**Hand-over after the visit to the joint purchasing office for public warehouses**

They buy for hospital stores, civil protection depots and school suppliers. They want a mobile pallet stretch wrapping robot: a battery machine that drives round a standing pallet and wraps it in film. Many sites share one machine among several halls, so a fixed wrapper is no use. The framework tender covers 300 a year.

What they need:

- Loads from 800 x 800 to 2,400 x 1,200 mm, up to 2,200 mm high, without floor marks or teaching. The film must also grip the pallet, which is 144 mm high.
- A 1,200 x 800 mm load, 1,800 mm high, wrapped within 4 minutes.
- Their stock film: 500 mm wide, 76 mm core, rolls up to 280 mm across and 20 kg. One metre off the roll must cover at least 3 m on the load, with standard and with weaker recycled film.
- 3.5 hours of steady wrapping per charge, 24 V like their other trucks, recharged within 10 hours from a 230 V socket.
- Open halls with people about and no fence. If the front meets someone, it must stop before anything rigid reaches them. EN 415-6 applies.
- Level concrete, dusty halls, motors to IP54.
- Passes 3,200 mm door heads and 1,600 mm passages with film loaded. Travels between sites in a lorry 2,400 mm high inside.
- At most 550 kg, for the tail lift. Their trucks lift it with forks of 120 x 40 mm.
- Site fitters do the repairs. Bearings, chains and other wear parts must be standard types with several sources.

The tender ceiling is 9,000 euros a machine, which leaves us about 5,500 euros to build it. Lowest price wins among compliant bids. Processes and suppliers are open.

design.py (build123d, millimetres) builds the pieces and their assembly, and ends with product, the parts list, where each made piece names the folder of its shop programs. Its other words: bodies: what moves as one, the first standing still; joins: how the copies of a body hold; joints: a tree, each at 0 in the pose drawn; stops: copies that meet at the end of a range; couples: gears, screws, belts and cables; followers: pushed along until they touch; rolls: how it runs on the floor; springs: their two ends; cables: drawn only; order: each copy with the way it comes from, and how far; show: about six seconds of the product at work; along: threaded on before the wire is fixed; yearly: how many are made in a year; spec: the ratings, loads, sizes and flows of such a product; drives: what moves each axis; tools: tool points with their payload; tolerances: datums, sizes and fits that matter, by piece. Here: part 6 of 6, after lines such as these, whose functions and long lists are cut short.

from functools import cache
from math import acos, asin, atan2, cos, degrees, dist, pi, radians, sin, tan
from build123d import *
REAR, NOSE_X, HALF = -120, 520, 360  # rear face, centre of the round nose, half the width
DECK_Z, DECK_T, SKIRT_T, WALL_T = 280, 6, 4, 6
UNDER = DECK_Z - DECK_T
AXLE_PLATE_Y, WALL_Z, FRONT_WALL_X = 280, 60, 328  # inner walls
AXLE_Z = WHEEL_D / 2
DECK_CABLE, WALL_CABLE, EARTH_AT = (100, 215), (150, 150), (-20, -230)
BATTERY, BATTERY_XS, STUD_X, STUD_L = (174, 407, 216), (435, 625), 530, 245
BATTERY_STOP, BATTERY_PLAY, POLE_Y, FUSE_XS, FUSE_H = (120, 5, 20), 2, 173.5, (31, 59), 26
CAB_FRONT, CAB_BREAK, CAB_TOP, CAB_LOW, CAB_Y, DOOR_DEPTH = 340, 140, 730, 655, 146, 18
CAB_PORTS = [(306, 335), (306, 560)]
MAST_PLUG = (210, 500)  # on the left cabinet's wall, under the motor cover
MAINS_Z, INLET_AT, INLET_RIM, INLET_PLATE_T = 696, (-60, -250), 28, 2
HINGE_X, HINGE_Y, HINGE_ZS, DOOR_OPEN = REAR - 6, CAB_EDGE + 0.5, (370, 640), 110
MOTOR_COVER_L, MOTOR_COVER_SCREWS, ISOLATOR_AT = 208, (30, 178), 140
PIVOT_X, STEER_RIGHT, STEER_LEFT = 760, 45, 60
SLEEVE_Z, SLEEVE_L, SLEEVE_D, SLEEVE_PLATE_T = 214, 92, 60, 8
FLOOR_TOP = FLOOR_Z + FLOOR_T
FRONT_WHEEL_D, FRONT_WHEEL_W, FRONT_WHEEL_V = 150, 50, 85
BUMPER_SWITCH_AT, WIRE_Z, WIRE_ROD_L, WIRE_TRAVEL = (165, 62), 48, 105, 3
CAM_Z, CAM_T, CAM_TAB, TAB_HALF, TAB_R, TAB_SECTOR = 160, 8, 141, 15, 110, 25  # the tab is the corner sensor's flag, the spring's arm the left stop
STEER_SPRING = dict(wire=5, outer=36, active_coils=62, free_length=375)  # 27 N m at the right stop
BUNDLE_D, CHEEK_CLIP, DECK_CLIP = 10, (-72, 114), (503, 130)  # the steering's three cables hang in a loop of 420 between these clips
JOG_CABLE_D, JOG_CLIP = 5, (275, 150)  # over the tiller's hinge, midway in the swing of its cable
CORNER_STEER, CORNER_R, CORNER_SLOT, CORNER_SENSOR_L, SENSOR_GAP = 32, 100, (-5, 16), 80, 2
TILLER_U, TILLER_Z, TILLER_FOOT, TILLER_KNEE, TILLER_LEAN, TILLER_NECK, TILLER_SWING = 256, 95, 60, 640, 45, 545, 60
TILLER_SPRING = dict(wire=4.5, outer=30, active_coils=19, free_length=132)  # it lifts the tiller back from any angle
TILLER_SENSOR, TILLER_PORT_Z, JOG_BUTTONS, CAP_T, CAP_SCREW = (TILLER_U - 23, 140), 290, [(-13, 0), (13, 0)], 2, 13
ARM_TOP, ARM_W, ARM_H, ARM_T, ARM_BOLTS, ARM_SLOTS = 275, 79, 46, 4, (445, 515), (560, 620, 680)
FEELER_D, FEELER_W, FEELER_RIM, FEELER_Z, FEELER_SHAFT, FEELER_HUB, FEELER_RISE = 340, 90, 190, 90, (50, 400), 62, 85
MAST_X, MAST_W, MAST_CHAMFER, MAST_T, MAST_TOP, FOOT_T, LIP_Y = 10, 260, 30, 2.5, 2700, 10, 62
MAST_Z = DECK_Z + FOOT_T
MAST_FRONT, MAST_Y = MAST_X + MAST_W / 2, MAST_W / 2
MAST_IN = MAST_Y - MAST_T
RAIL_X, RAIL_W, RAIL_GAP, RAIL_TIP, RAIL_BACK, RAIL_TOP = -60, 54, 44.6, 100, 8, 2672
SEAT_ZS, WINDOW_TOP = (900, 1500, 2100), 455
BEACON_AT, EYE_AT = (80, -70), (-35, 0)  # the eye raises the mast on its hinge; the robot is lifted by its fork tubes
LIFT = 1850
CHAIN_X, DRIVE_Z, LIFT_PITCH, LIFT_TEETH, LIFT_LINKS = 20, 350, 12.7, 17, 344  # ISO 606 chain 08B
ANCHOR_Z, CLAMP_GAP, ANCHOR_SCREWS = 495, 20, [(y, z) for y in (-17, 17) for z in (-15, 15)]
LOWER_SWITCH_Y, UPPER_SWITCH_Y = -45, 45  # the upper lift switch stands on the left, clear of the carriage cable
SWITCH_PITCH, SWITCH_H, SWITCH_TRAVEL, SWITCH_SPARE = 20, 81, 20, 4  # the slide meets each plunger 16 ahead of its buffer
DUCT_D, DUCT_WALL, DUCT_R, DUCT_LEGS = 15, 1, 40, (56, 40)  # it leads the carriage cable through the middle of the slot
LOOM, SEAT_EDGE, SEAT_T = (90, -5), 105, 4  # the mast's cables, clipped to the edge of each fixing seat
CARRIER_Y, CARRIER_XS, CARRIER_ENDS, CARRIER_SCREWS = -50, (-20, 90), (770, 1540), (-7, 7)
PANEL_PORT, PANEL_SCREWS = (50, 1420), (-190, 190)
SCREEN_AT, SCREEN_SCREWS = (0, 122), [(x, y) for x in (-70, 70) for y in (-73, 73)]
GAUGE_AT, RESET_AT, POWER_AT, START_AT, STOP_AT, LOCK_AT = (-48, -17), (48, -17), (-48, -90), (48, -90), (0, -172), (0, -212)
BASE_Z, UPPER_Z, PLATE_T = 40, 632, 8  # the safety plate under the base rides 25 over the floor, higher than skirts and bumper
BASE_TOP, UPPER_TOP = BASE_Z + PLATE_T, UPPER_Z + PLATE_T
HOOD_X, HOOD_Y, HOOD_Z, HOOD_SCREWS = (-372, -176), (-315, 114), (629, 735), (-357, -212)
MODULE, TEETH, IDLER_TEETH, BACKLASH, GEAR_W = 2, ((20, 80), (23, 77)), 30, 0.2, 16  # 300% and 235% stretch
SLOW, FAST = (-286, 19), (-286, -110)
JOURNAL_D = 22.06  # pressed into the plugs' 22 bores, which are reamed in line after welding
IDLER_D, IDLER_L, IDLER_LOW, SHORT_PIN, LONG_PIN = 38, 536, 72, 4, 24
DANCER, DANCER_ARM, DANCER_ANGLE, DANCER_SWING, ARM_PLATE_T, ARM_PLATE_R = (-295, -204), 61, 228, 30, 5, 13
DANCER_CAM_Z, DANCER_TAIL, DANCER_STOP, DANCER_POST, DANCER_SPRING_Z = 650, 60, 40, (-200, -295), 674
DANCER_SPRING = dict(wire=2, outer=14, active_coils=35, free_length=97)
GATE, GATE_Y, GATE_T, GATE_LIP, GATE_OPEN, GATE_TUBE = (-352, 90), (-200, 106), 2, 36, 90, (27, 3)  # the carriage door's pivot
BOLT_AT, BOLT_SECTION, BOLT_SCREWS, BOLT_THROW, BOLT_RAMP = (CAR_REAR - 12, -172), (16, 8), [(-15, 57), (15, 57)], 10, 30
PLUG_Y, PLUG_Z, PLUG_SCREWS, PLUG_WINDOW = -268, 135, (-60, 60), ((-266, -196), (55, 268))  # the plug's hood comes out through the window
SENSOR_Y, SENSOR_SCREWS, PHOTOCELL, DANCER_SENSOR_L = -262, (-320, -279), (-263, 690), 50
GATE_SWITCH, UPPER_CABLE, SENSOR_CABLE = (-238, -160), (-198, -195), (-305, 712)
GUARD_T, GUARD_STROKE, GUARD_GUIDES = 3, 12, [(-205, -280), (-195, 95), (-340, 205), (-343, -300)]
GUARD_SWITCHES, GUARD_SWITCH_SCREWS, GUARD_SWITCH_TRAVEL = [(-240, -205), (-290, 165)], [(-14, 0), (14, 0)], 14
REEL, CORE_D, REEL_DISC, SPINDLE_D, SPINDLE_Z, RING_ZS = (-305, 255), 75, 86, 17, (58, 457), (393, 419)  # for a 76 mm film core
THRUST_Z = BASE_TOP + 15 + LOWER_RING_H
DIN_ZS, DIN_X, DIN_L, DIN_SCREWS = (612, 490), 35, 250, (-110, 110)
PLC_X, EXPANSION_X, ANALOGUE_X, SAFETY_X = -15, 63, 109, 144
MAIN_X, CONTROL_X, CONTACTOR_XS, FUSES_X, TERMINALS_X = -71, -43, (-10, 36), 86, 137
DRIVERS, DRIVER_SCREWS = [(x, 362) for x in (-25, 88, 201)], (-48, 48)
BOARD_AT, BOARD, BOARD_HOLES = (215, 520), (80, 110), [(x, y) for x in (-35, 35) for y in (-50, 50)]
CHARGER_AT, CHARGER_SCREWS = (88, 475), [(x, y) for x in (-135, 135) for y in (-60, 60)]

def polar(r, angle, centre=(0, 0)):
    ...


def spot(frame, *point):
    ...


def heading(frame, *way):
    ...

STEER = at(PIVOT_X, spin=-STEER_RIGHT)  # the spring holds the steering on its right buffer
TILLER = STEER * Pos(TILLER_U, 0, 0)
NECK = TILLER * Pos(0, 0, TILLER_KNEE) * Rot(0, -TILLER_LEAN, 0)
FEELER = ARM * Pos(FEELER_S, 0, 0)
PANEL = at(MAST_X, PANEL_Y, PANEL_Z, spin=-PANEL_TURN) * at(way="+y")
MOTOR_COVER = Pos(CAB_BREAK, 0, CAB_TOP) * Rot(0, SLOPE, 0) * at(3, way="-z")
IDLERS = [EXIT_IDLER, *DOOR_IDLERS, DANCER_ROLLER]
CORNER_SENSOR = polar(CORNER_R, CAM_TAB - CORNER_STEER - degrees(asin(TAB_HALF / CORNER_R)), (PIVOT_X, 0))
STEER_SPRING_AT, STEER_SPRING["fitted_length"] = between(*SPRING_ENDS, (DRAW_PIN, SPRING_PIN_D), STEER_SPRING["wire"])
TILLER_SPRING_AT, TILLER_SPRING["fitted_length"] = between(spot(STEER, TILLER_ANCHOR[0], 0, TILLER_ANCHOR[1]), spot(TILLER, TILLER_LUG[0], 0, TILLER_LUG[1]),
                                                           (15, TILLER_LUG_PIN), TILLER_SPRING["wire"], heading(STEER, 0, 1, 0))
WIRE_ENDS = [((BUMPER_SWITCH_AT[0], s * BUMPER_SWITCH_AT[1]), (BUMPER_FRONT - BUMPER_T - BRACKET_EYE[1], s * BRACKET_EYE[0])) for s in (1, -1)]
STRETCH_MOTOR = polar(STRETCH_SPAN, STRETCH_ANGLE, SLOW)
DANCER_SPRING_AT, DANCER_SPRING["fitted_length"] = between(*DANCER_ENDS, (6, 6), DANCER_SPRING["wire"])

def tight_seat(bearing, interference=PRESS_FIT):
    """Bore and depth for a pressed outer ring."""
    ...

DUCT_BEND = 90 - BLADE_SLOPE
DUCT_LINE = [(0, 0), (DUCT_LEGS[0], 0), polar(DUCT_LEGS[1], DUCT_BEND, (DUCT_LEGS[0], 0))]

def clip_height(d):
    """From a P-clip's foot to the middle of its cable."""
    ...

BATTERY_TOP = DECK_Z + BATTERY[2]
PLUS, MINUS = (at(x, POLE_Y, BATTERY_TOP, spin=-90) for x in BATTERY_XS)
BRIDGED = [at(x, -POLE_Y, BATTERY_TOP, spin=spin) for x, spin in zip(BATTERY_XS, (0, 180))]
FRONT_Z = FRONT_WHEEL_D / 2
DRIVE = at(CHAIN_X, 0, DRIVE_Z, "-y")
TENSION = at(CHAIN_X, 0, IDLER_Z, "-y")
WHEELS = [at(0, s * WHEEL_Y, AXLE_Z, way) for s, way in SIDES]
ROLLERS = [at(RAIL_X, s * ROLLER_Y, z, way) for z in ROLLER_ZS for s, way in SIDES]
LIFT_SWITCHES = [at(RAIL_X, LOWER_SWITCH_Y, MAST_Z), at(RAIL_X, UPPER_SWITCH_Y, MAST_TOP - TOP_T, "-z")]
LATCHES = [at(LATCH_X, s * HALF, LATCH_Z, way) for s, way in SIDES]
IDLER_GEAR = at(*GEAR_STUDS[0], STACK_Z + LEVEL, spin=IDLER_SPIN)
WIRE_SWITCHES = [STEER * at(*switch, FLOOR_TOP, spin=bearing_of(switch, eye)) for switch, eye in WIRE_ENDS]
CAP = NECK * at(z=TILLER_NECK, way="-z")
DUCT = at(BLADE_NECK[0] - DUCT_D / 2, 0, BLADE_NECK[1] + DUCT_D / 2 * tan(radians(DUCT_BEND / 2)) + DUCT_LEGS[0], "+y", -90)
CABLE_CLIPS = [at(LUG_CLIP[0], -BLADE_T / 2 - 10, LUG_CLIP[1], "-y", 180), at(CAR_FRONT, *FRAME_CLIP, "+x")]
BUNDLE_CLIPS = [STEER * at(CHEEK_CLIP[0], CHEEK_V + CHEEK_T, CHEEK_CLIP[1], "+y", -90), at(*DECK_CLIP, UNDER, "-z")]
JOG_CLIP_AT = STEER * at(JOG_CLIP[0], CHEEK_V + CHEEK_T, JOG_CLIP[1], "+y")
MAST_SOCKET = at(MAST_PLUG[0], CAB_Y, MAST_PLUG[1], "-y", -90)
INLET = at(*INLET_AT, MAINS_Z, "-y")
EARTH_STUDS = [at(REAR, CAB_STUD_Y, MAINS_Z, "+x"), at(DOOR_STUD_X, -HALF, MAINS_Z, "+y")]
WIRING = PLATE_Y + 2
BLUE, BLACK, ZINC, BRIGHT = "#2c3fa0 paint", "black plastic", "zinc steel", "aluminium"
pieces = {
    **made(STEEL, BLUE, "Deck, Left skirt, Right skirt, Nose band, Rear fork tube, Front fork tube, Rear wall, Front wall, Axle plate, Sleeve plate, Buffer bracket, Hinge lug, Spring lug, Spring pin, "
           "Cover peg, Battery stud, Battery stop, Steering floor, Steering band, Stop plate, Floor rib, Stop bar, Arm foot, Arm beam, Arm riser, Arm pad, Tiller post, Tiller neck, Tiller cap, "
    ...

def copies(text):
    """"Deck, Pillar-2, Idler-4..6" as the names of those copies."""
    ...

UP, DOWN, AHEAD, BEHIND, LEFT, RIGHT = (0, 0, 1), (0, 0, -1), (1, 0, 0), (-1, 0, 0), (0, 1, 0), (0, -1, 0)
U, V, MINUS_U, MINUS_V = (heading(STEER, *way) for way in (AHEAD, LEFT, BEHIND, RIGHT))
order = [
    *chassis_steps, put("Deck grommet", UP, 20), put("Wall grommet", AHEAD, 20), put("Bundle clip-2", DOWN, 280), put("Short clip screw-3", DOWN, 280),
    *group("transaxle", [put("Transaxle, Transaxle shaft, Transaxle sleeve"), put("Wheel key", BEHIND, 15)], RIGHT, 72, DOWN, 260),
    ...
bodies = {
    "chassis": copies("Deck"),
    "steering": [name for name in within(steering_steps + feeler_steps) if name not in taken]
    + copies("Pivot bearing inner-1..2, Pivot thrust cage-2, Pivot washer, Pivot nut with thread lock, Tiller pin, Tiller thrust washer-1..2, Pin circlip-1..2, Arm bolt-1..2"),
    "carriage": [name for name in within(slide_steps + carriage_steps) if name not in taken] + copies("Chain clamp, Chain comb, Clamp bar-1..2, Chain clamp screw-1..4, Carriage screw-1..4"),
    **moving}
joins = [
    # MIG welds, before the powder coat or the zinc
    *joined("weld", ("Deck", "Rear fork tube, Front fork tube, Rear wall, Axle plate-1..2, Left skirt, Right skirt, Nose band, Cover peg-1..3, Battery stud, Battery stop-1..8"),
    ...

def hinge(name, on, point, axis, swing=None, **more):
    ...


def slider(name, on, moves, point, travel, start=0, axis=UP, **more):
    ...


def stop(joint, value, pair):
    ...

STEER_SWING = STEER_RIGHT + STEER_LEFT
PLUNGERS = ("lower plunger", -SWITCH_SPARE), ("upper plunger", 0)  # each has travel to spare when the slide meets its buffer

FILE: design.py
# The mast also folds back on its hinge bolt for transport, with carriage, motor cover, plug and its three screws off; here it is part of the chassis
joints = [
    *[hinge(f"{side} wheel", "chassis", spot(wheel, 0, 0, 38), LEFT) for side, wheel in zip(("left", "right"), WHEELS)],
    hinge("steering", "chassis", (PIVOT_X, 0, SLEEVE_Z), UP, (0, STEER_SWING)),
    *[hinge(f"{side} front wheel", "steering", spot(STEER, 0, s * (FRONT_WHEEL_V + FRONT_WHEEL_W / 2), FRONT_Z), V)
      for s, side in ((1, "left"), (-1, "right"))],
    hinge("tiller", "steering", spot(TILLER, 0, 0, TILLER_Z), V, (0, TILLER_SWING)),
    *[slider(f"bumper rod {i}", "steering", f"bumper rod {i}", spot(switch, 20, 0, WIRE_Z - FLOOR_TOP), 2 * WIRE_TRAVEL, -WIRE_TRAVEL, heading(switch, *AHEAD),
             holds_by="load") for i, switch in enumerate(WIRE_SWITCHES, 1)],
    slider("feeler height", "steering", "feeler shaft", spot(FEELER, 0, 0, ARM_TOP - 20), FEELER_RISE, holds_by=copies("Clamp handle, Feeler shaft")),
    hinge("feeler wheel", "feeler shaft", spot(FEELER, 0, 0, FEELER_Z), UP),
    slider("lift", "chassis", "carriage", (RAIL_X, 0, ANCHOR_Z), LIFT),
    *[slider(name, "chassis", name, spot(place, 0, 0, 62), SWITCH_TRAVEL, start) for (name, start), place in zip(PLUNGERS, LIFT_SWITCHES)],
    hinge("lift sprocket", "chassis", DRIVE.position, LEFT), hinge("idler sprocket", "chassis", TENSION.position, LEFT),
    *[hinge(f"guide roller {i}", "carriage", spot(place, 0, 0, 10), LEFT) for i, place in enumerate(ROLLERS, 1)],
    hinge("stretch motor", "carriage", (*STRETCH_MOTOR, UPPER_Z), UP), hinge("slow roller", "carriage", (*SLOW, 330), UP),
    hinge("idler gear", "carriage", spot(IDLER_GEAR, 0, 0, GEAR_W / 2), UP), hinge("fast roller", "carriage", (*FAST, 330), UP),
    slider("safety plate", "carriage", "safety plate", (*GUARD_GUIDES[0], BASE_Z), GUARD_STROKE, holds_by="load"),
    *[slider(f"plate plunger {i}", "carriage", f"plate plunger {i}", (*point, BASE_TOP + 10), GUARD_SWITCH_TRAVEL) for i, point in enumerate(GUARD_SWITCHES, 1)],
    hinge("dancer", "carriage", (*DANCER, 330), UP, (0, DANCER_SWING)),
    hinge("carriage door", "carriage", (*GATE, 330), DOWN, (0, GATE_OPEN), after={"door bolt": BOLT_THROW}, holds_by="hand"),
    slider("door bolt", "carriage door", "door bolt", (*BOLT_AT, BASE_Z + 58), BOLT_THROW, holds_by="hand"),
    *[hinge(f"idler {i}", on, (*point, 330), UP) for i, (point, on) in enumerate(zip(IDLERS, ["carriage", *["carriage door"] * 3, "dancer"]), 1)],
    hinge("reel", "carriage", (*REEL, BASE_TOP + 20), UP), *[hinge(f"upper ring {i}", "carriage", (*REEL, z + 12), UP) for i, z in enumerate(RING_ZS, 1)],
    *[hinge(f"{side} door", "chassis", (HINGE_X, s * HINGE_Y, HINGE_ZS[0]), (0, 0, s), (0, DOOR_OPEN), after={f"{side} latch": 90}, holds_by="hand")
      for s, side in ((1, "left"), (-1, "right"))],
    *[hinge(f"{side} latch", f"{side} door", latch.position, LEFT, (0, 90), holds_by=copies(f"Door latch-{i}, Latch spindle-{i}"))
      for i, (side, latch) in enumerate(zip(("left", "right"), LATCHES), 1)]]


def cable(d, *runs, finish="black rubber"):
    """Each run is a body and the cable's points on it."""
    stations = [(body, Vector(point)) for body, *points in runs for point in points]
    ways = [(b - a).normalized() for (_, a), (_, b) in zip(stations, stations[1:])]
    return {"d": d, "finish": finish, "through": [[body, list(point), list((a + b).normalized())]
                                                  for (body, point), a, b in zip(stations, [ways[0], *ways], [*ways, ways[-1]])]}


def wire(d, *points, finish="black rubber"):
    return cable(d, ("chassis", *points), finish=finish)


def port(i, dx, dz, side=1):
    """Out of the space between the cabinets, through the lower (0) or upper (1) grommet."""
    x, z = CAB_PORTS[i]
    return [(x + dx, side * y, z + dz) for y in (CAB_Y - 14, CAB_Y + 16)]


def terminal(x, z, way, y=WIRING + 28, lead=12):
    """Into a terminal that looks up (1) or down (-1)."""
    return [(x, y, z + way * lead), (x, y, z)]


def link(d, start, end, y, finish="black rubber"):
    """From terminal to terminal on the wiring plate, in a bow that stands out to y."""
    return wire(d, *start[::-1], ((start[0][0] + end[0][0]) / 2, y, (start[0][2] + end[0][2]) / 2), *end, finish=finish)


def to_plc(x, y):
    """From the lower grommet, up past the board, to the inputs on top of the PLC's modules."""
    return [(300, y - 20, 400), (285, y, 560), (230, y, PLC_TOP + 8), (x + 40, y - 10, PLC_TOP + 42), *terminal(x, PLC_TOP, 1, lead=22)]


def over_the_modules(x, board_x, finish):
    """From the top of the PLC to the top of the board."""
    y, top = WIRING + 20 + board_x, PLC_TOP + 55
    return wire(5, *terminal(x, PLC_TOP, 1, lead=25)[::-1], (x + 50, y, top), (170, y, top), (BOARD_AT[0] - board_x, y, PLC_TOP), *board_terminal(board_x, 1), finish=finish)


def to_mast_plug(seat):
    """Into the plug's gland, at one of nine seats round its middle (0)."""
    x, y = polar(12 if seat else 0, 40 * seat)
    return [(300 + x / 2, 30 + y, 486 + x), *[spot(MAST_SOCKET, x, along, 42 + y + aside) for along, aside in ((108, 22), (92, 0), (70, 0))]]


def through_the_loop(across, up):
    """The runs of one of the steering's three cables, which lie side by side along the left cheek, through both clips and in the loop between them."""
    cheek, deck, middle = *BUNDLE_CLIPS, clip_height(BUNDLE_D)
    on_steering = [spot(cheek, x, y, middle + z) for x, y, z in ((0, -70, 0), (0, -10, 0), (0, 10, 0), (5, 45, -8))]
    on_chassis = [spot(deck, x, y, middle + z) for x, y, z in ((0, 100, 105), (0, 85, 52), (0, 50, 14), (0, 10, 0), (0, -10, 0), (-10, -36, 8), (-38, -48, 30))]
    line, side, points = [Vector(p) for p in on_steering + on_chassis], Vector(UP), []
    for before, point, after in zip([line[0], *line], line, [*line[1:], line[-1]]):
        way = (after - before).normalized()
        side = (side - way * side.dot(way)).normalized()
        points.append(tuple(point + side * up + way.cross(side) * across))
    return ("steering", *points[:len(on_steering)]), ("chassis", *points[len(on_steering):])


RED, GREY, EARTH = "#b3261e rubber", "grey rubber", "#7fae2a rubber"
above = lambda point, by: (point[0], point[1], point[2] + by)
PLC_TOP, PLC_LOW, GEAR_TOP, GEAR_LOW, DRIVER_TOP, DRIVER_LOW = DIN_ZS[0] + 45, DIN_ZS[0] - 45, DIN_ZS[1] + 41, DIN_ZS[1] - 41, DRIVERS[0][1] + 40, DRIVERS[0][1] - 40
board_terminal = lambda x, way: terminal(BOARD_AT[0] - x, BOARD_AT[1] + way * 53, way, WIRING + 17, 14)
behind = lambda place, depth=45: [spot(PANEL, *place, -depth - 12), spot(PANEL, *place, -depth)]
under_deck = lambda dx, dy: [(DECK_CABLE[0] + dx, DECK_CABLE[1] + dy, z) for z in (UNDER - 20, DECK_Z + 12)]
front_wall = lambda dy: [*[(FRONT_WALL_X + dx, WALL_CABLE[0] + dy, WALL_CABLE[1]) for dx in (30, -30)], (150, 200 + dy, 185)]
up_the_cabinet = lambda x, y: [(130, y, 330), (168, y + 15, 450), (170, y + 15, PLC_TOP + 5), (x + 25, y - 15, PLC_TOP + 48),
                               *terminal(x, PLC_TOP, 1, lead=22)]
from_lug = lambda lug: [spot(lug, 32, 0, 5), spot(lug, 50, 0, 7)]
from_fuse = lambda i: [spot(PLUS, FUSE_XS[i], 0, FUSE_H + z) for z in (0, 15)]
down_the_loom = lambda place, top: [(LOOM[0] + place[0], LOOM[1] + place[1], z + dz) for z in SEAT_ZS[top::-1] for dz in (50, -30)]
panel_port = lambda dx, dz=0: [(PANEL_PORT[0] + dx, y, PANEL_PORT[1] + dz) for y in (MAST_Y + 8, MAST_IN - 15)]
out_of_window = lambda y, z: [(110, y, z + 40), (160, y, z), (235, y + 8, z + 15)]
from_socket = lambda x, way: [(x, CAB_Y - 11, MAST_PLUG[1] + way * z) for z in (22, 40)]
to_lower_port = lambda x, dx, dz: [*from_socket(x, -1), ((x + CAB_PORTS[0][0]) / 2, 126, 400), (CAB_PORTS[0][0] + dx, 118, 350 + dz), *port(0, dx, dz)]
to_upper_port = lambda x, dx, dz: [*from_socket(x, 1), (CAB_PORTS[1][0] - 20 + dx, 116, 556 + dz), *port(1, dx, dz)]
to_carrier = lambda dx: [(84 + dx, -25, 1610), (84 + dx, -52, 1630), (CARRIER_TOPS[0][0] + dx, CARRIER_Y, CARRIER_ENDS[1] + 40),
                         (CARRIER_TOPS[0][0] + dx, CARRIER_Y, CARRIER_ENDS[1])]
through_clip = lambda i, way: [spot(CABLE_CLIPS[i], 0, way * y, clip_height(12)) for y in (10, -10)]
through_duct = [spot(DUCT, *point, 0) for point in [(-20, 0), DUCT_LINE[0], *[polar(DUCT_R, DUCT_BEND * k / 2 - 90, (DUCT_LEGS[0] - DUCT_R * tan(radians(DUCT_BEND / 2)), DUCT_R))
                                                                                for k in range(3)], DUCT_LINE[2]]]

down_the_frame = lambda d: [(-189, -175 + 2 * d, 420), (-185.5, -215, 270 + 2 * d), (-186, -245, 245 + d), *[(-192, PLUG_Y + 8 + d, PLUG_Z + z) for z in (87, 68)]]
to_socket = lambda d: [*[(UPPER_CABLE[0], UPPER_CABLE[1] + d / 2, z) for z in (UPPER_TOP + 25, UPPER_Z - 25)], *down_the_frame(d)]
CARRIER_TOPS = (CARRIER_XS[1] - 3, CARRIER_Y, CARRIER_ENDS[1]), (CARRIER_XS[0] + 3, CARRIER_Y, CARRIER_ENDS[0] + 6)

# Rails
#   24 V main, 63 A: two 12 V batteries in series, an 80 A fuse on the plus pole, isolator, main breaker; 16 mm2.
#   The charger (24 V, 15 A) feeds the plus pole through a 20 A fuse of its own, and its inhibit contact, a PLC input, bars the drives while it is on the mains.
#   The mains inlet's earth goes to a stud in the cabinet, and from there to the door, the charger and the deck.
#   24 V drives: main breaker, two contactors in series (10 mm2), then a fuse for each PWM driver: travel 32 A (6 mm2), stretch 16 A and lift 20 A (4 mm2).
#   24 V control: 6 A breaker (1.5 mm2) to the relay board. Its fuse F1 (3 A) feeds PLC, panel, sensors and beacon, F2 (3 A) safety relay, contactors and brakes.
#   The power switch's two contacts lie behind F1 and F2, in the feeds of the PLC and of the safety relay, by the panel cable; turned off, it drops contactors and brakes.
# Loads and inputs
#   Travel motor, 21 A, 50 A peak: driver 1, 2 x 6 mm2 through the deck. Its brake, 1 A: relay K1. The release lever's switch: stop chain, by a cable of its own.
#   On an open floor the PLC holds the robot to 45 m/min. It then stops within the hoop's 228 mm: in 125 mm, or 220 on full lock with the carriage up,
#   with 50 ms for relay and brake. Speeds up to 90 m/min are free only with the key switch turned right, for an area that is fenced off.
#   Lift motor, 14 A, 30 A peak: driver 3, 2 x 4 mm2. Its brake, 0.5 A: relay K2. Its encoder and its two limit switches: PLC inputs.
#   The PLC counts the carriage's height, slows it 50 mm ahead of the top, and above 1,000 mm holds the robot to 70 m/min, against tipping.
#   It lowers the last 150 mm at 1.4 m/min, so that a stop takes 2.5 of the safety plate's 12 mm, and lifts the carriage 100 mm for driving by the tiller.
#   Stretch motor, 12 A, 25 A peak: driver 2, 2 x 4 mm2 up the mast, then four cores of the 16-core carriage cable and four pins of the 16-pin plug.
#   Dancer sensor: analogue module: PLC input; door and plate switches: stop chain; all through the same plug and cable, and a signal cable down the mast.
#   Corner sensor, tiller sensor and jog buttons: PLC inputs; with the tiller pulled down, the robot moves only at walking pace and while a button is held.
#   Beacon: relay K3. Touch screen, gauge, buttons and key switch: PLC, by the panel cable. Every lead of the mast goes through the mast plug.
#   Stop chain: the emergency stop, both bumper switches, the brake lever's switch, the door switch and both plate switches lie in series in each of
#   the safety relay's two channels. The plate switches come to that relay on four cores of their own.
#   That relay feeds both contactors and both brakes, and watches the contactors' mirror contacts. It closes only as the reset button is let go;
#   the PLC reads it, and then waits for the start button.
#   Release: the key switch, held left against its spring, bridges the plate switches alone, in both channels, and opens the enable line of drivers 1 and 2
#   and of driver 3's down direction. Reset then closes the safety relay, and the carriage rises at 1.4 m/min for as long as the key is held.
cables = [
    wire(9, *from_lug(BRIDGED[0]), (STUD_X, -POLE_Y, BATTERY_TOP + 22), *from_lug(BRIDGED[1])[::-1]),
    wire(9, *from_fuse(0), (380, 110, 575), (290, 20, 560), spot(MOTOR_COVER, ISOLATOR_AT + 4, 0, 70), spot(MOTOR_COVER, ISOLATOR_AT + 4, 0, 50), finish=RED),
    wire(9, spot(MOTOR_COVER, ISOLATOR_AT - 5, 0, 50), spot(MOTOR_COVER, ISOLATOR_AT - 5, 0, 70), (260, 50, 560), *port(1, -7, 5), (270, 235, 560),
         (100, 285, GEAR_TOP + 35), (MAIN_X + 10, 268, GEAR_TOP + 24), (MAIN_X - 8, 215, GEAR_TOP + 20), *terminal(MAIN_X - 8, GEAR_TOP, 1), finish=RED),
    wire(9, *from_lug(MINUS), (590, 85, 540), (480, 70, 590), (360, 80, 590), *port(1, 6, 5), (275, 250, 545), (100, 297, GEAR_TOP + 20),
         (MAIN_X + 25, 278, GEAR_TOP + 14), (MAIN_X + 8, 215, GEAR_TOP + 18), *terminal(MAIN_X + 8, GEAR_TOP, 1)),
    wire(7, (CHARGER_AT[0] + 129, -WIRING - 40, 520), (260, -WIRING - 40, 530), *port(1, 0, 0, -1)[::-1], (330, -60, 550), (410, 70, 560),
         *from_fuse(1)[::-1], finish=RED),
    wire(7, (CHARGER_AT[0] + 129, -WIRING - 40, 500), (262, -WIRING - 40, 512), *port(1, 0, -9, -1)[::-1], (340, -70, 555), (560, 110, 565),
         spot(MINUS, 22, 0, 28), spot(MINUS, 22, 0, 9.5)),
    wire(3, (CHARGER_AT[0] - 60, -WIRING - 40, CHARGER_AT[1] - 75), (CHARGER_AT[0] - 60, -WIRING - 40, CHARGER_AT[1] - 95),
         (EARTH_AT[0] + 45, EARTH_AT[1] + 8, DECK_Z + 35), (EARTH_AT[0] + 20, EARTH_AT[1], DECK_Z + 4),
         (EARTH_AT[0] + 6.5, EARTH_AT[1], DECK_Z + 1.6), finish=EARTH),
    wire(7, *[spot(INLET, 0, 0, -z) for z in (45, 55)], (-62, -178, MAINS_Z - 24), (-68, -186, 600), (-72, -WIRING - 45, 535), *[(CHARGER_AT[0] - x, -WIRING - 40, 510) for x in (145, 129)]),
    wire(3, *[spot(INLET, -6, 0, -z) for z in (45, 56)], (-88, -200, MAINS_Z - 22), (-102, INLET_AT[1], MAINS_Z - INLET_RIM - 10),
         *[spot(EARTH_STUDS[0], x, 0, z) for x, z in ((18, 6), (6.5, 2.5))], finish=EARTH),
    wire(3, *[spot(EARTH_STUDS[0], 0, -y, z) for y, z in ((6.5, 2.5), (20, 6))], (-95, -225, 540), *[(CHARGER_AT[0] - x, -WIRING - 40, 450) for x in (145, 129)], finish=EARTH),
    cable(3, ("chassis", *[spot(EARTH_STUDS[0], 0, y, z) for y, z in ((6.5, 2.5), (18, 8))], (REAR + 18, -308, MAINS_Z + 20), (REAR + 16, -322, MAINS_Z - 10)),
          ("right door", *[spot(EARTH_STUDS[1], 0, -y, z) for y, z in ((30, 12), (6.5, 2.5))]), finish=EARTH),
    wire(4, *[(CHARGER_AT[0] + x, -WIRING - 40, 430) for x in (129, 150)], (295, -195, 360), *port(0, 0, 0, -1)[::-1], (310, -60, 322), (312, 70, 320),
         *port(0, 9, -7), *to_plc(50, 234), finish=GREY),
    link(7, terminal(MAIN_X - 8, GEAR_LOW, -1), terminal(CONTACTOR_XS[0], GEAR_LOW, -1), 235, RED),
    link(7, terminal(CONTACTOR_XS[0], GEAR_TOP, 1), terminal(CONTACTOR_XS[1], GEAR_TOP, 1), 225, RED),
    wire(7, *terminal(CONTACTOR_XS[1], GEAR_LOW, -1)[::-1], (50, 262, GEAR_LOW - 10), (FUSES_X - 12, 272, DIN_ZS[1]), (FUSES_X, 235, GEAR_TOP + 16),
         *terminal(FUSES_X, GEAR_TOP, 1), finish=RED),
    link(7, terminal(MAIN_X + 8, GEAR_LOW, -1), terminal(TERMINALS_X - 18, GEAR_LOW + 11, -1), 290),
    *[link(6, terminal(FUSES_X + 18 * i - 18, GEAR_LOW, -1), terminal(x - 25, DRIVER_TOP, 1), 215 + 8 * i, RED) for i, (x, _) in enumerate(DRIVERS)],
    *[link(6, terminal(TERMINALS_X + 9 * i - 9, GEAR_LOW + 11, -1), terminal(x - 10, DRIVER_TOP, 1), 255 - 12 * i) for i, (x, _) in enumerate(DRIVERS)],
    link(3, terminal(MAIN_X - 12, GEAR_LOW, -1, WIRING + 42), terminal(CONTROL_X, GEAR_LOW, -1), 222, RED),
    wire(3, *terminal(CONTROL_X, GEAR_TOP, 1)[::-1], (CONTROL_X + 10, 272, GEAR_TOP + 4), (150, 280, 470), (230, 215, 440), *board_terminal(-24, -1), finish=RED),
    link(3, terminal(TERMINALS_X + 18, GEAR_LOW + 11, -1), board_terminal(-19, -1), 220),
    over_the_modules(PLC_X + 45, -7, RED),
    link(5, terminal(SAFETY_X + 6, PLC_LOW, -1), board_terminal(-21, 1), 225),
    *[link(4, terminal(SAFETY_X - 6 + 6 * i, PLC_LOW, -1), terminal(x + 14, GEAR_TOP, 1), 250 - 10 * i, GREY) for i, x in enumerate(CONTACTOR_XS)],
    link(3, terminal(SAFETY_X - 7, PLC_TOP, 1), terminal(EXPANSION_X + 16, PLC_TOP, 1), 205, GREY),
    over_the_modules(PLC_X + 30, 7, GREY),
    *[wire(4, *terminal(95 + 10 * i, PLC_LOW, -1)[::-1], (135 + 6 * i, 225, PLC_LOW - 25), (140 + 6 * i, 240, 440), (x + 30, 215, 414),
           *terminal(x + 30, DRIVER_TOP, 1, lead=6), finish=GREY) for i, (x, _) in enumerate(DRIVERS)],
    wire(11, (88, -60, AXLE_Z + 74), (88, -60, AXLE_Z + 86), (95, 20, 240), (100, 160, 228), *under_deck(-6, -5), (50, 225, 322), (-10, 215, 296),
         *terminal(-25, DRIVER_LOW, -1)),
    wire(5, (132, -165, AXLE_Z + 20), (148, -165, AXLE_Z + 24), (160, -100, 200), (145, 150, 225), *under_deck(8, -4), (150, 232, 380),
         (185, 205, 430), *board_terminal(21, -1)),
    # The brake lever's switch, to the safety relay
    wire(5, (65, -160, AXLE_Z + 80), (65, -145, AXLE_Z + 88), (100, -110, 240), (122, 0, 240), (120, 160, 232), *under_deck(3, -12),
         *up_the_cabinet(SAFETY_X, 274)[:-2], *terminal(SAFETY_X, PLC_TOP, 1, WIRING + 52, 22), finish=GREY),
    wire(4, *[(*CORNER_SENSOR, CAM_Z + CAM_T + SENSOR_GAP + CORNER_SENSOR_L + z) for z in (0, 10)], (742, 117, 266), (740, 139, 250), (734, 148, 218), (705, 142, 198),
         (640, 134, 196), (520, 154, 194), *front_wall(4), *under_deck(4, 7), *up_the_cabinet(70, 235), finish=GREY),
    cable(5, ("steering", *[spot(WIRE_SWITCHES[0], -x, 0, 14) for x in (30, 48)], spot(STEER, 80, 60, 75)), *through_the_loop(-0.6, -2.5),
          ("chassis", *front_wall(-4), *under_deck(-4, 8), *up_the_cabinet(SAFETY_X, 262)), finish=GREY),
    cable(5, ("steering", *[spot(WIRE_SWITCHES[1], x, -y, 9) for x, y in ((10, 16), (14, 30))],
              *[spot(STEER, u, v, FLOOR_TOP + 8) for u, v in ((225, -85), (260, -50), (267, 0), (260, 50), (225, 85))],
              *[spot(WIRE_SWITCHES[0], x, y, 9) for x, y in ((14, 30), (10, 16))]), finish=GREY),
    *[cable(1.5, (f"bumper rod {i}", spot(switch, WIRE_ROD_L, 0, WIRE_Z - FLOOR_TOP)), ("steering", spot(STEER, *eye, WIRE_Z)), finish="steel")
      for i, (switch, (_, eye)) in enumerate(zip(WIRE_SWITCHES, WIRE_ENDS), 1)],
    cable(4, ("steering", *[spot(STEER, TILLER_SENSOR[0], v, TILLER_SENSOR[1]) for v in (77, 90)], spot(STEER, 180, 85, 120), spot(STEER, 110, 54, 115)),
          *through_the_loop(3, 0), ("chassis", *front_wall(10), *under_deck(11, 4), *up_the_cabinet(62, 228)), finish=GREY),
    cable(3, ("tiller", *[spot(CAP, x, 0, z) for x, z in ((JOG_BUTTONS[0][0], 28), (JOG_BUTTONS[0][0], 40), (0, 50), (JOG_BUTTONS[1][0], 40), (JOG_BUTTONS[1][0], 28))])),
    cable(JOG_CABLE_D, ("tiller", *[spot(CAP, JOG_BUTTONS[0][0], 4, z) for z in (28, 70)], spot(NECK, 0, 0, 60), spot(TILLER, 0, 0, TILLER_KNEE - 60),
                        *[spot(TILLER, u, v, TILLER_PORT_Z + z) for u, v, z in ((5, 0, 50), (-22, 0, 0), (-42, 0, 0), (-57, 18, -10), (-47, 40, -30))]),
          ("steering", *[spot(JOG_CLIP_AT, x, y, clip_height(JOG_CABLE_D)) for x, y in ((0, 22), (0, 10), (0, -10), (7, -26), (23, -33), (70, -33))]),
          *through_the_loop(-0.6, 2.5), ("chassis", *front_wall(-10), *under_deck(-11, 4), *up_the_cabinet(54, 242))),
    # The mast's leads, to its plug
    wire(9, (250, 60, 445), (250, 60, 460), *to_mast_plug(0)[1:]),
    wire(6, (319, 60, 430), (319, 60, 450), *to_mast_plug(7)[1:], finish=GREY),
    wire(4, (RAIL_X + 18, LOWER_SWITCH_Y, MAST_Z + 20), (RAIL_X + 40, LOWER_SWITCH_Y, MAST_Z + 16), (100, -45, 305), (150, -45, 315), (235, -30, 380),
         *to_mast_plug(2), finish=GREY),
    wire(4, (RAIL_X + 18, UPPER_SWITCH_Y, MAST_TOP - 24), (RAIL_X + 40, UPPER_SWITCH_Y, MAST_TOP - 30), (80, 15, 2580), (90, 4, 2400),
         *down_the_loom((-4.5, 7), 2), (95, -25, 520), *out_of_window(-25, 390), *to_mast_plug(4), finish=GREY),
    wire(5, (*BEACON_AT, MAST_TOP - 14), (*BEACON_AT, MAST_TOP - 40), (92, -30, 2540), (90, -2, 2400), *down_the_loom((-7.5, 1), 2), (95, -17, 520),
         *out_of_window(-17, 400), *to_mast_plug(6), finish=GREY),
    wire(9, *behind(STOP_AT)[::-1], (25, 152, 1395), *panel_port(-4), (78, 70, 1330), (86, 10, 1150), *down_the_loom((-4.6, -6.4), 0), (95, -4, 540),
         *out_of_window(-5, 415), *to_mast_plug(1), finish=GREY),
    wire(5, *behind((STOP_AT[0] - 6, STOP_AT[1]))[::-1], (38, 152, 1398), *panel_port(6), (86, 72, 1330), (96, 18, 1150),
         *down_the_loom((7.5, 1), 0), (97, -30, 540), *out_of_window(-32, 425), *to_mast_plug(8), finish=GREY),
    wire(7, *behind((LOCK_AT[0] - 6, LOCK_AT[1]))[::-1], (40, 150, 1365), *panel_port(1, -10), (70, 76, 1320), (90, 30, 1150),
         *down_the_loom((3, 8.2), 0), (97, 6, 540), *out_of_window(5, 425), *to_mast_plug(9), finish=GREY),
    wire(9, *to_mast_plug(3)[::-1], *out_of_window(-44, 400)[::-1], (95, -25, 600), *down_the_loom((4.6, -6.4), 1)[::-1], *to_carrier(3)),
    wire(8, *to_mast_plug(5)[::-1], *out_of_window(-20, 425)[::-1], (88, -14, 560), *down_the_loom((0, 0.9), 1)[::-1], *to_carrier(-3), finish=GREY),
    # From its socket to the wiring plate
    wire(9, *to_lower_port(250, -8, -6), (270, 205, 300), (215, 195, 296), *terminal(DRIVERS[2][0], DRIVER_LOW, -1)),
    wire(9, *to_lower_port(236, -6, 6), (295, 205, 335), (235, 225, 305), (150, 200, 298), *terminal(DRIVERS[1][0], DRIVER_LOW, -1)),
    wire(9, *to_lower_port(222, 6, 7), *to_plc(PLC_X, 246), finish=GREY),
    wire(4, *to_lower_port(210, 1, -11), *to_plc(ANALOGUE_X, 228), finish=GREY),
    wire(4, *to_lower_port(200, 11, -1), (290, 205, 400), (225, 200, 435), *board_terminal(5, -1)),
    wire(5, *to_upper_port(250, -5, -7), (285, 200, 585), (215, 200, 620), *board_terminal(22, 1), finish=GREY),
    wire(6, *to_upper_port(238, 5, -7), (292, 205, 585), (235, 215, PLC_TOP + 20), (SAFETY_X + 25, 200, PLC_TOP + 35), *terminal(SAFETY_X + 7, PLC_TOP, 1, lead=20), finish=GREY),
    # The key switch's bridges, to the safety relay, and its enable line, from driver to driver
    wire(5, *to_upper_port(226, 0, -12.5), (298, 215, 580), (240, 228, PLC_TOP + 16), (SAFETY_X + 28, 218, PLC_TOP + 30),
         *terminal(SAFETY_X + 7, PLC_TOP, 1, WIRING + 52, 16), finish=GREY),
    wire(4, *to_lower_port(190, 2, -3), (292, 216, 385), (240, 216, 422), *terminal(DRIVERS[2][0] + 16, DRIVER_TOP, 1), finish=GREY),
    *[link(4, terminal(a + 16, DRIVER_TOP, 1), terminal(b + 8, DRIVER_TOP, 1), 275, GREY) for (a, _), (b, _) in zip(DRIVERS, DRIVERS[1:])],
    *[wire(3, *behind(a)[::-1], spot(PANEL, (a[0] + b[0]) / 2 + 8, (a[1] + b[1]) / 2, -70), *behind(b), finish=GREY)
      for a, b in ((STOP_AT, LOCK_AT), (STOP_AT, POWER_AT), (STOP_AT, START_AT), (START_AT, RESET_AT), (POWER_AT, GAUGE_AT))],
    wire(5, *behind(RESET_AT)[::-1], spot(PANEL, 30, 35, -66), *behind((SCREEN_AT[0], SCREEN_AT[1] - 40), 32), finish=GREY),
    {"d": 15, "finish": BLACK, "through": [["chassis", list(CARRIER_TOPS[0]), list(DOWN)], ["carriage", list(CARRIER_TOPS[1]), list(UP)]]},
    cable(12, ("carriage", CARRIER_TOPS[1], above(CARRIER_TOPS[1], 15), (-22, -40, 822), (-55, -26, 815), (-88, -27, 806), (-108, -18, 795),
               (-111, -2, 772), *through_duct,
               (-156, -8, 643), (-158, -23, 622), (-146, -24, 596), *through_clip(0, -1), (-148, -50, 500), (-166, -225, 405), *through_clip(1, 1),
               (-169, -292, 288), (-186, -314, 268), (-214, -308, 250), (-223, -280, 234), *[(-223, PLUG_Y, PLUG_Z + z) for z in (82, 70)])),
    cable(7, ("carriage", (*STRETCH_MOTOR, UPPER_Z - 280), (*STRETCH_MOTOR, UPPER_Z - 300), (-200, 45, 290), (-185.5, 15, 275), (-185.5, -5, 272),
              (-185.5, -220, 255), (-186, -245, 250), *[(-192, PLUG_Y - 8, PLUG_Z + z) for z in (95, 68)])),
    cable(4, ("carriage", (PHOTOCELL[0], HOOD_Y[0] + 71, PHOTOCELL[1]), (PHOTOCELL[0], HOOD_Y[0] + 85, PHOTOCELL[1] + 2), (-220, -200, 700),
              *to_socket(-4)), finish=GREY),
    cable(4, ("carriage", *[(DANCER[0], DANCER[1] - 35 - DANCER_SENSOR_L - y, DANCER_CAM_Z + 7 + z) for y, z in ((0, 0), (10, 2))], (-302, -304, 688),
              *[(SENSOR_CABLE[0], SENSOR_Y + dy, SENSOR_CABLE[1]) for dy in (-14, 12)], (-225, -190, 715), *to_socket(4)), finish=GREY),
    cable(4, ("carriage", *[(GATE_SWITCH[0] + x, GATE_SWITCH[1], UPPER_Z - 8) for x in (12, 28)], (-190, -160, 590), *down_the_frame(9)), finish=GREY),
    cable(4, ("carriage", *[(GUARD_SWITCHES[1][0] + x, GUARD_SWITCHES[1][1], BASE_TOP + 12) for x in (20, 34)],
              *[(x, y, BASE_TOP + 4) for x, y in ((-246, 125), (-236, 92), (-190, 50), (-185.5, -40), (-185.5, -140))],
              *[(GUARD_SWITCHES[0][0] + x, GUARD_SWITCHES[0][1], BASE_TOP + 12) for x in (36, 20)]), finish=GREY),
    cable(4, ("carriage", *[(GUARD_SWITCHES[0][0] + x, GUARD_SWITCHES[0][1], BASE_TOP + 26) for x in (20, 34)], (-186, -212, 100),
              *[(-185.5, PLUG_Y + y, PLUG_Z) for y in (40, 22)]), finish=GREY)]

product = {
    "name": "Mobile pallet stretch wrapping robot",
    "yearly": 300,
    "pieces": pieces, "bodies": bodies, "joins": joins, "joints": joints, "order": order, "cables": cables,
    "stops": [
        stop("steering", 0, "Arm beam, Arm buffer"), stop("steering", STEER_SWING, "Stop plate, Steering buffer"),
        stop("tiller", 0, "Tiller buffer, Stop bar-1"), stop("tiller", TILLER_SWING, "Tiller post, Stop bar-2"),
        stop("feeler height", 0, "Feeler circlip-4, Feeler arm"), stop("feeler height", FEELER_RISE, "Feeler circlip-3, Feeler head"),
        stop("lift", 0, "Slide blade, Buffer-1"), stop("lift", LIFT, "Slide blade, Buffer-2"), stop("dancer", 0, "Dancer arm-1, Dancer buffer"),
        stop("dancer", DANCER_SWING, "Dancer cam, Dancer stop"),
        stop("carriage door", 0, "Carriage door, Door stop-1"), stop("carriage door", GATE_OPEN, "Carriage door, Door stop-2"),
        *[stop(name, start + value, f"Switch plunger-{i}, Lift limit switch-{i}") for i, (name, start) in enumerate(PLUNGERS, 1)
          for value in (0, SWITCH_TRAVEL)],
        *[stop("door bolt", value, "Door bolt, Door bolt case") for value in (0, BOLT_THROW)],
        stop("safety plate", 0, "Plate guide, Carriage base"), stop("safety plate", GUARD_STROKE, "Safety plate, Carriage base"),
        *[stop(f"plate plunger {i}", value, f"Plate switch plunger-{i}, Plate switch-{i}") for i in (1, 2) for value in (0, GUARD_SWITCH_TRAVEL)],
        *[stop(f"bumper rod {i}", value, f"Bumper switch rod-{i}, Bumper switch-{i}") for i in (1, 2) for value in (-WIRE_TRAVEL, WIRE_TRAVEL)],
        *[stop(f"{side} door", value, f"{name} door leaf, {name} pin leaf") for side, name in (("left", "Left hinge"), ("right", "Hinge")) for value in (0, DOOR_OPEN)]],
    "couples": [
        {"follows": "lift sprocket", "drive": "lift", "ratio": 360 / LIFT_TEETH / LIFT_PITCH, "between": copies("Lift sprocket, Chain anchor"),
         "belt": "Lift chain-1"},
        {"follows": "idler sprocket", "drive": "lift sprocket", "between": copies("Idler sprocket, Lift sprocket"), "belt": "Lift chain-1"},
        {"follows": "slow roller", "drive": "stretch motor", "between": copies("Roller sprocket, Motor sprocket"), "belt": "Stretch chain-1"},
        {"follows": "idler gear", "drive": "slow roller", "ratio": -TEETH[0][1] / IDLER_TEETH, "between": copies("Idler gear, Gear 80")},
        {"follows": "fast roller", "drive": "idler gear", "ratio": -IDLER_TEETH / TEETH[0][0], "between": copies("Pinion 20, Idler gear")}],
    "followers": [{"joint": f"{end} plunger", "between": copies(f"Switch plunger-{i}, Slide axle-{i}"), "toward": way}
                  for i, end, way in ((1, "lower", 1), (2, "upper", -1))]
    + [{"joint": f"plate plunger {i}", "between": copies(f"Plate switch plunger-{i}, Safety plate"), "toward": -1} for i in (1, 2)],
    "springs": [
        {"copy": "Steering spring-1", "from": ["chassis", spot(STEER_SPRING_AT, 0, 0, 0)],
         "to": ["steering", spot(STEER_SPRING_AT, 0, 0, STEER_SPRING["fitted_length"])]},
        {"copy": "Tiller spring-1", "from": ["steering", spot(TILLER_SPRING_AT, 0, 0, 0)],
         "to": ["tiller", spot(TILLER_SPRING_AT, 0, 0, TILLER_SPRING["fitted_length"])]},
        {"copy": "Dancer spring-1", "from": ["carriage", spot(DANCER_SPRING_AT, 0, 0, 0)],
         "to": ["dancer", spot(DANCER_SPRING_AT, 0, 0, DANCER_SPRING["fitted_length"])]}],
    "drives": [
        # One motor and one brake serve both wheels, through the differential; each wheel is listed with its half
        {"joint": "left wheel", "by": copies("Transaxle, Transaxle shaft"), "rated": 19, "peak": 48, "speed": 660, "brake": True},
        {"joint": "right wheel", "by": copies("Transaxle, Transaxle sleeve"), "rated": 19, "peak": 48, "speed": 660, "brake": True},
        {"joint": "lift", "by": copies("Lift gearmotor, Lift gearmotor shaft"), "rated": 1900, "peak": 3500, "speed": 83, "brake": True},
        {"joint": "stretch motor", "by": copies("Stretch gearmotor, Stretch gearmotor shaft"), "rated": 11, "peak": 25, "speed": 1200}],
    "tools": [{"on": "Lower reel ring-1", "at": [*REEL, THRUST_Z], "payload_kg": 20}],
    "rolls": {"along": [1, 0, 0], "wheels": [["left wheel", "Rear tyre-1"], ["right wheel", "Rear tyre-2"]]},
    "tolerances": {
        "Roller plug": {"features": [{"at": [11, 0, -5], "size": [0, 0.014]}]},
        **{name: {"features": [{"at": [JOURNAL_D / 2, 0, -5], "size": [-0.014, 0]}]} for name in ("Lower journal", "Upper journal")},
        "Idler": {"features": [{"at": [tight_seat(6201)[0] / 2, 0, z], "size": "JS6"} for z in (5, IDLER_L - 5)]},
        "Pivot sleeve": {"features": [{"at": [tight_seat(6905)[0] / 2, 0, z], "size": "JS6"} for z in (6, SLEEVE_L - 6)]}},
    "spec": {"grams": 430000, "volts": 24, "watts": 1120, "run_hours": 3.5},
    "show": [
        {"move": {"steering": STEER_RIGHT}, "seconds": 0.8}, {"light": True, "seconds": 0.3},
        {"move": {"roll": 900, "lift": LIFT, "stretch motor": 720, "reel": 540, "feeler wheel": 300, "left front wheel": 690,
                  "right front wheel": 690, "dancer": 20}, "seconds": 3, "steady": True},
        {"move": {"roll": 1500, "lift": 0, "stretch motor": 1440, "reel": 1080, "feeler wheel": 500, "left front wheel": 1150,
                  "right front wheel": 1150, "dancer": 0, "steering": 0}, "seconds": 2.5}],
}
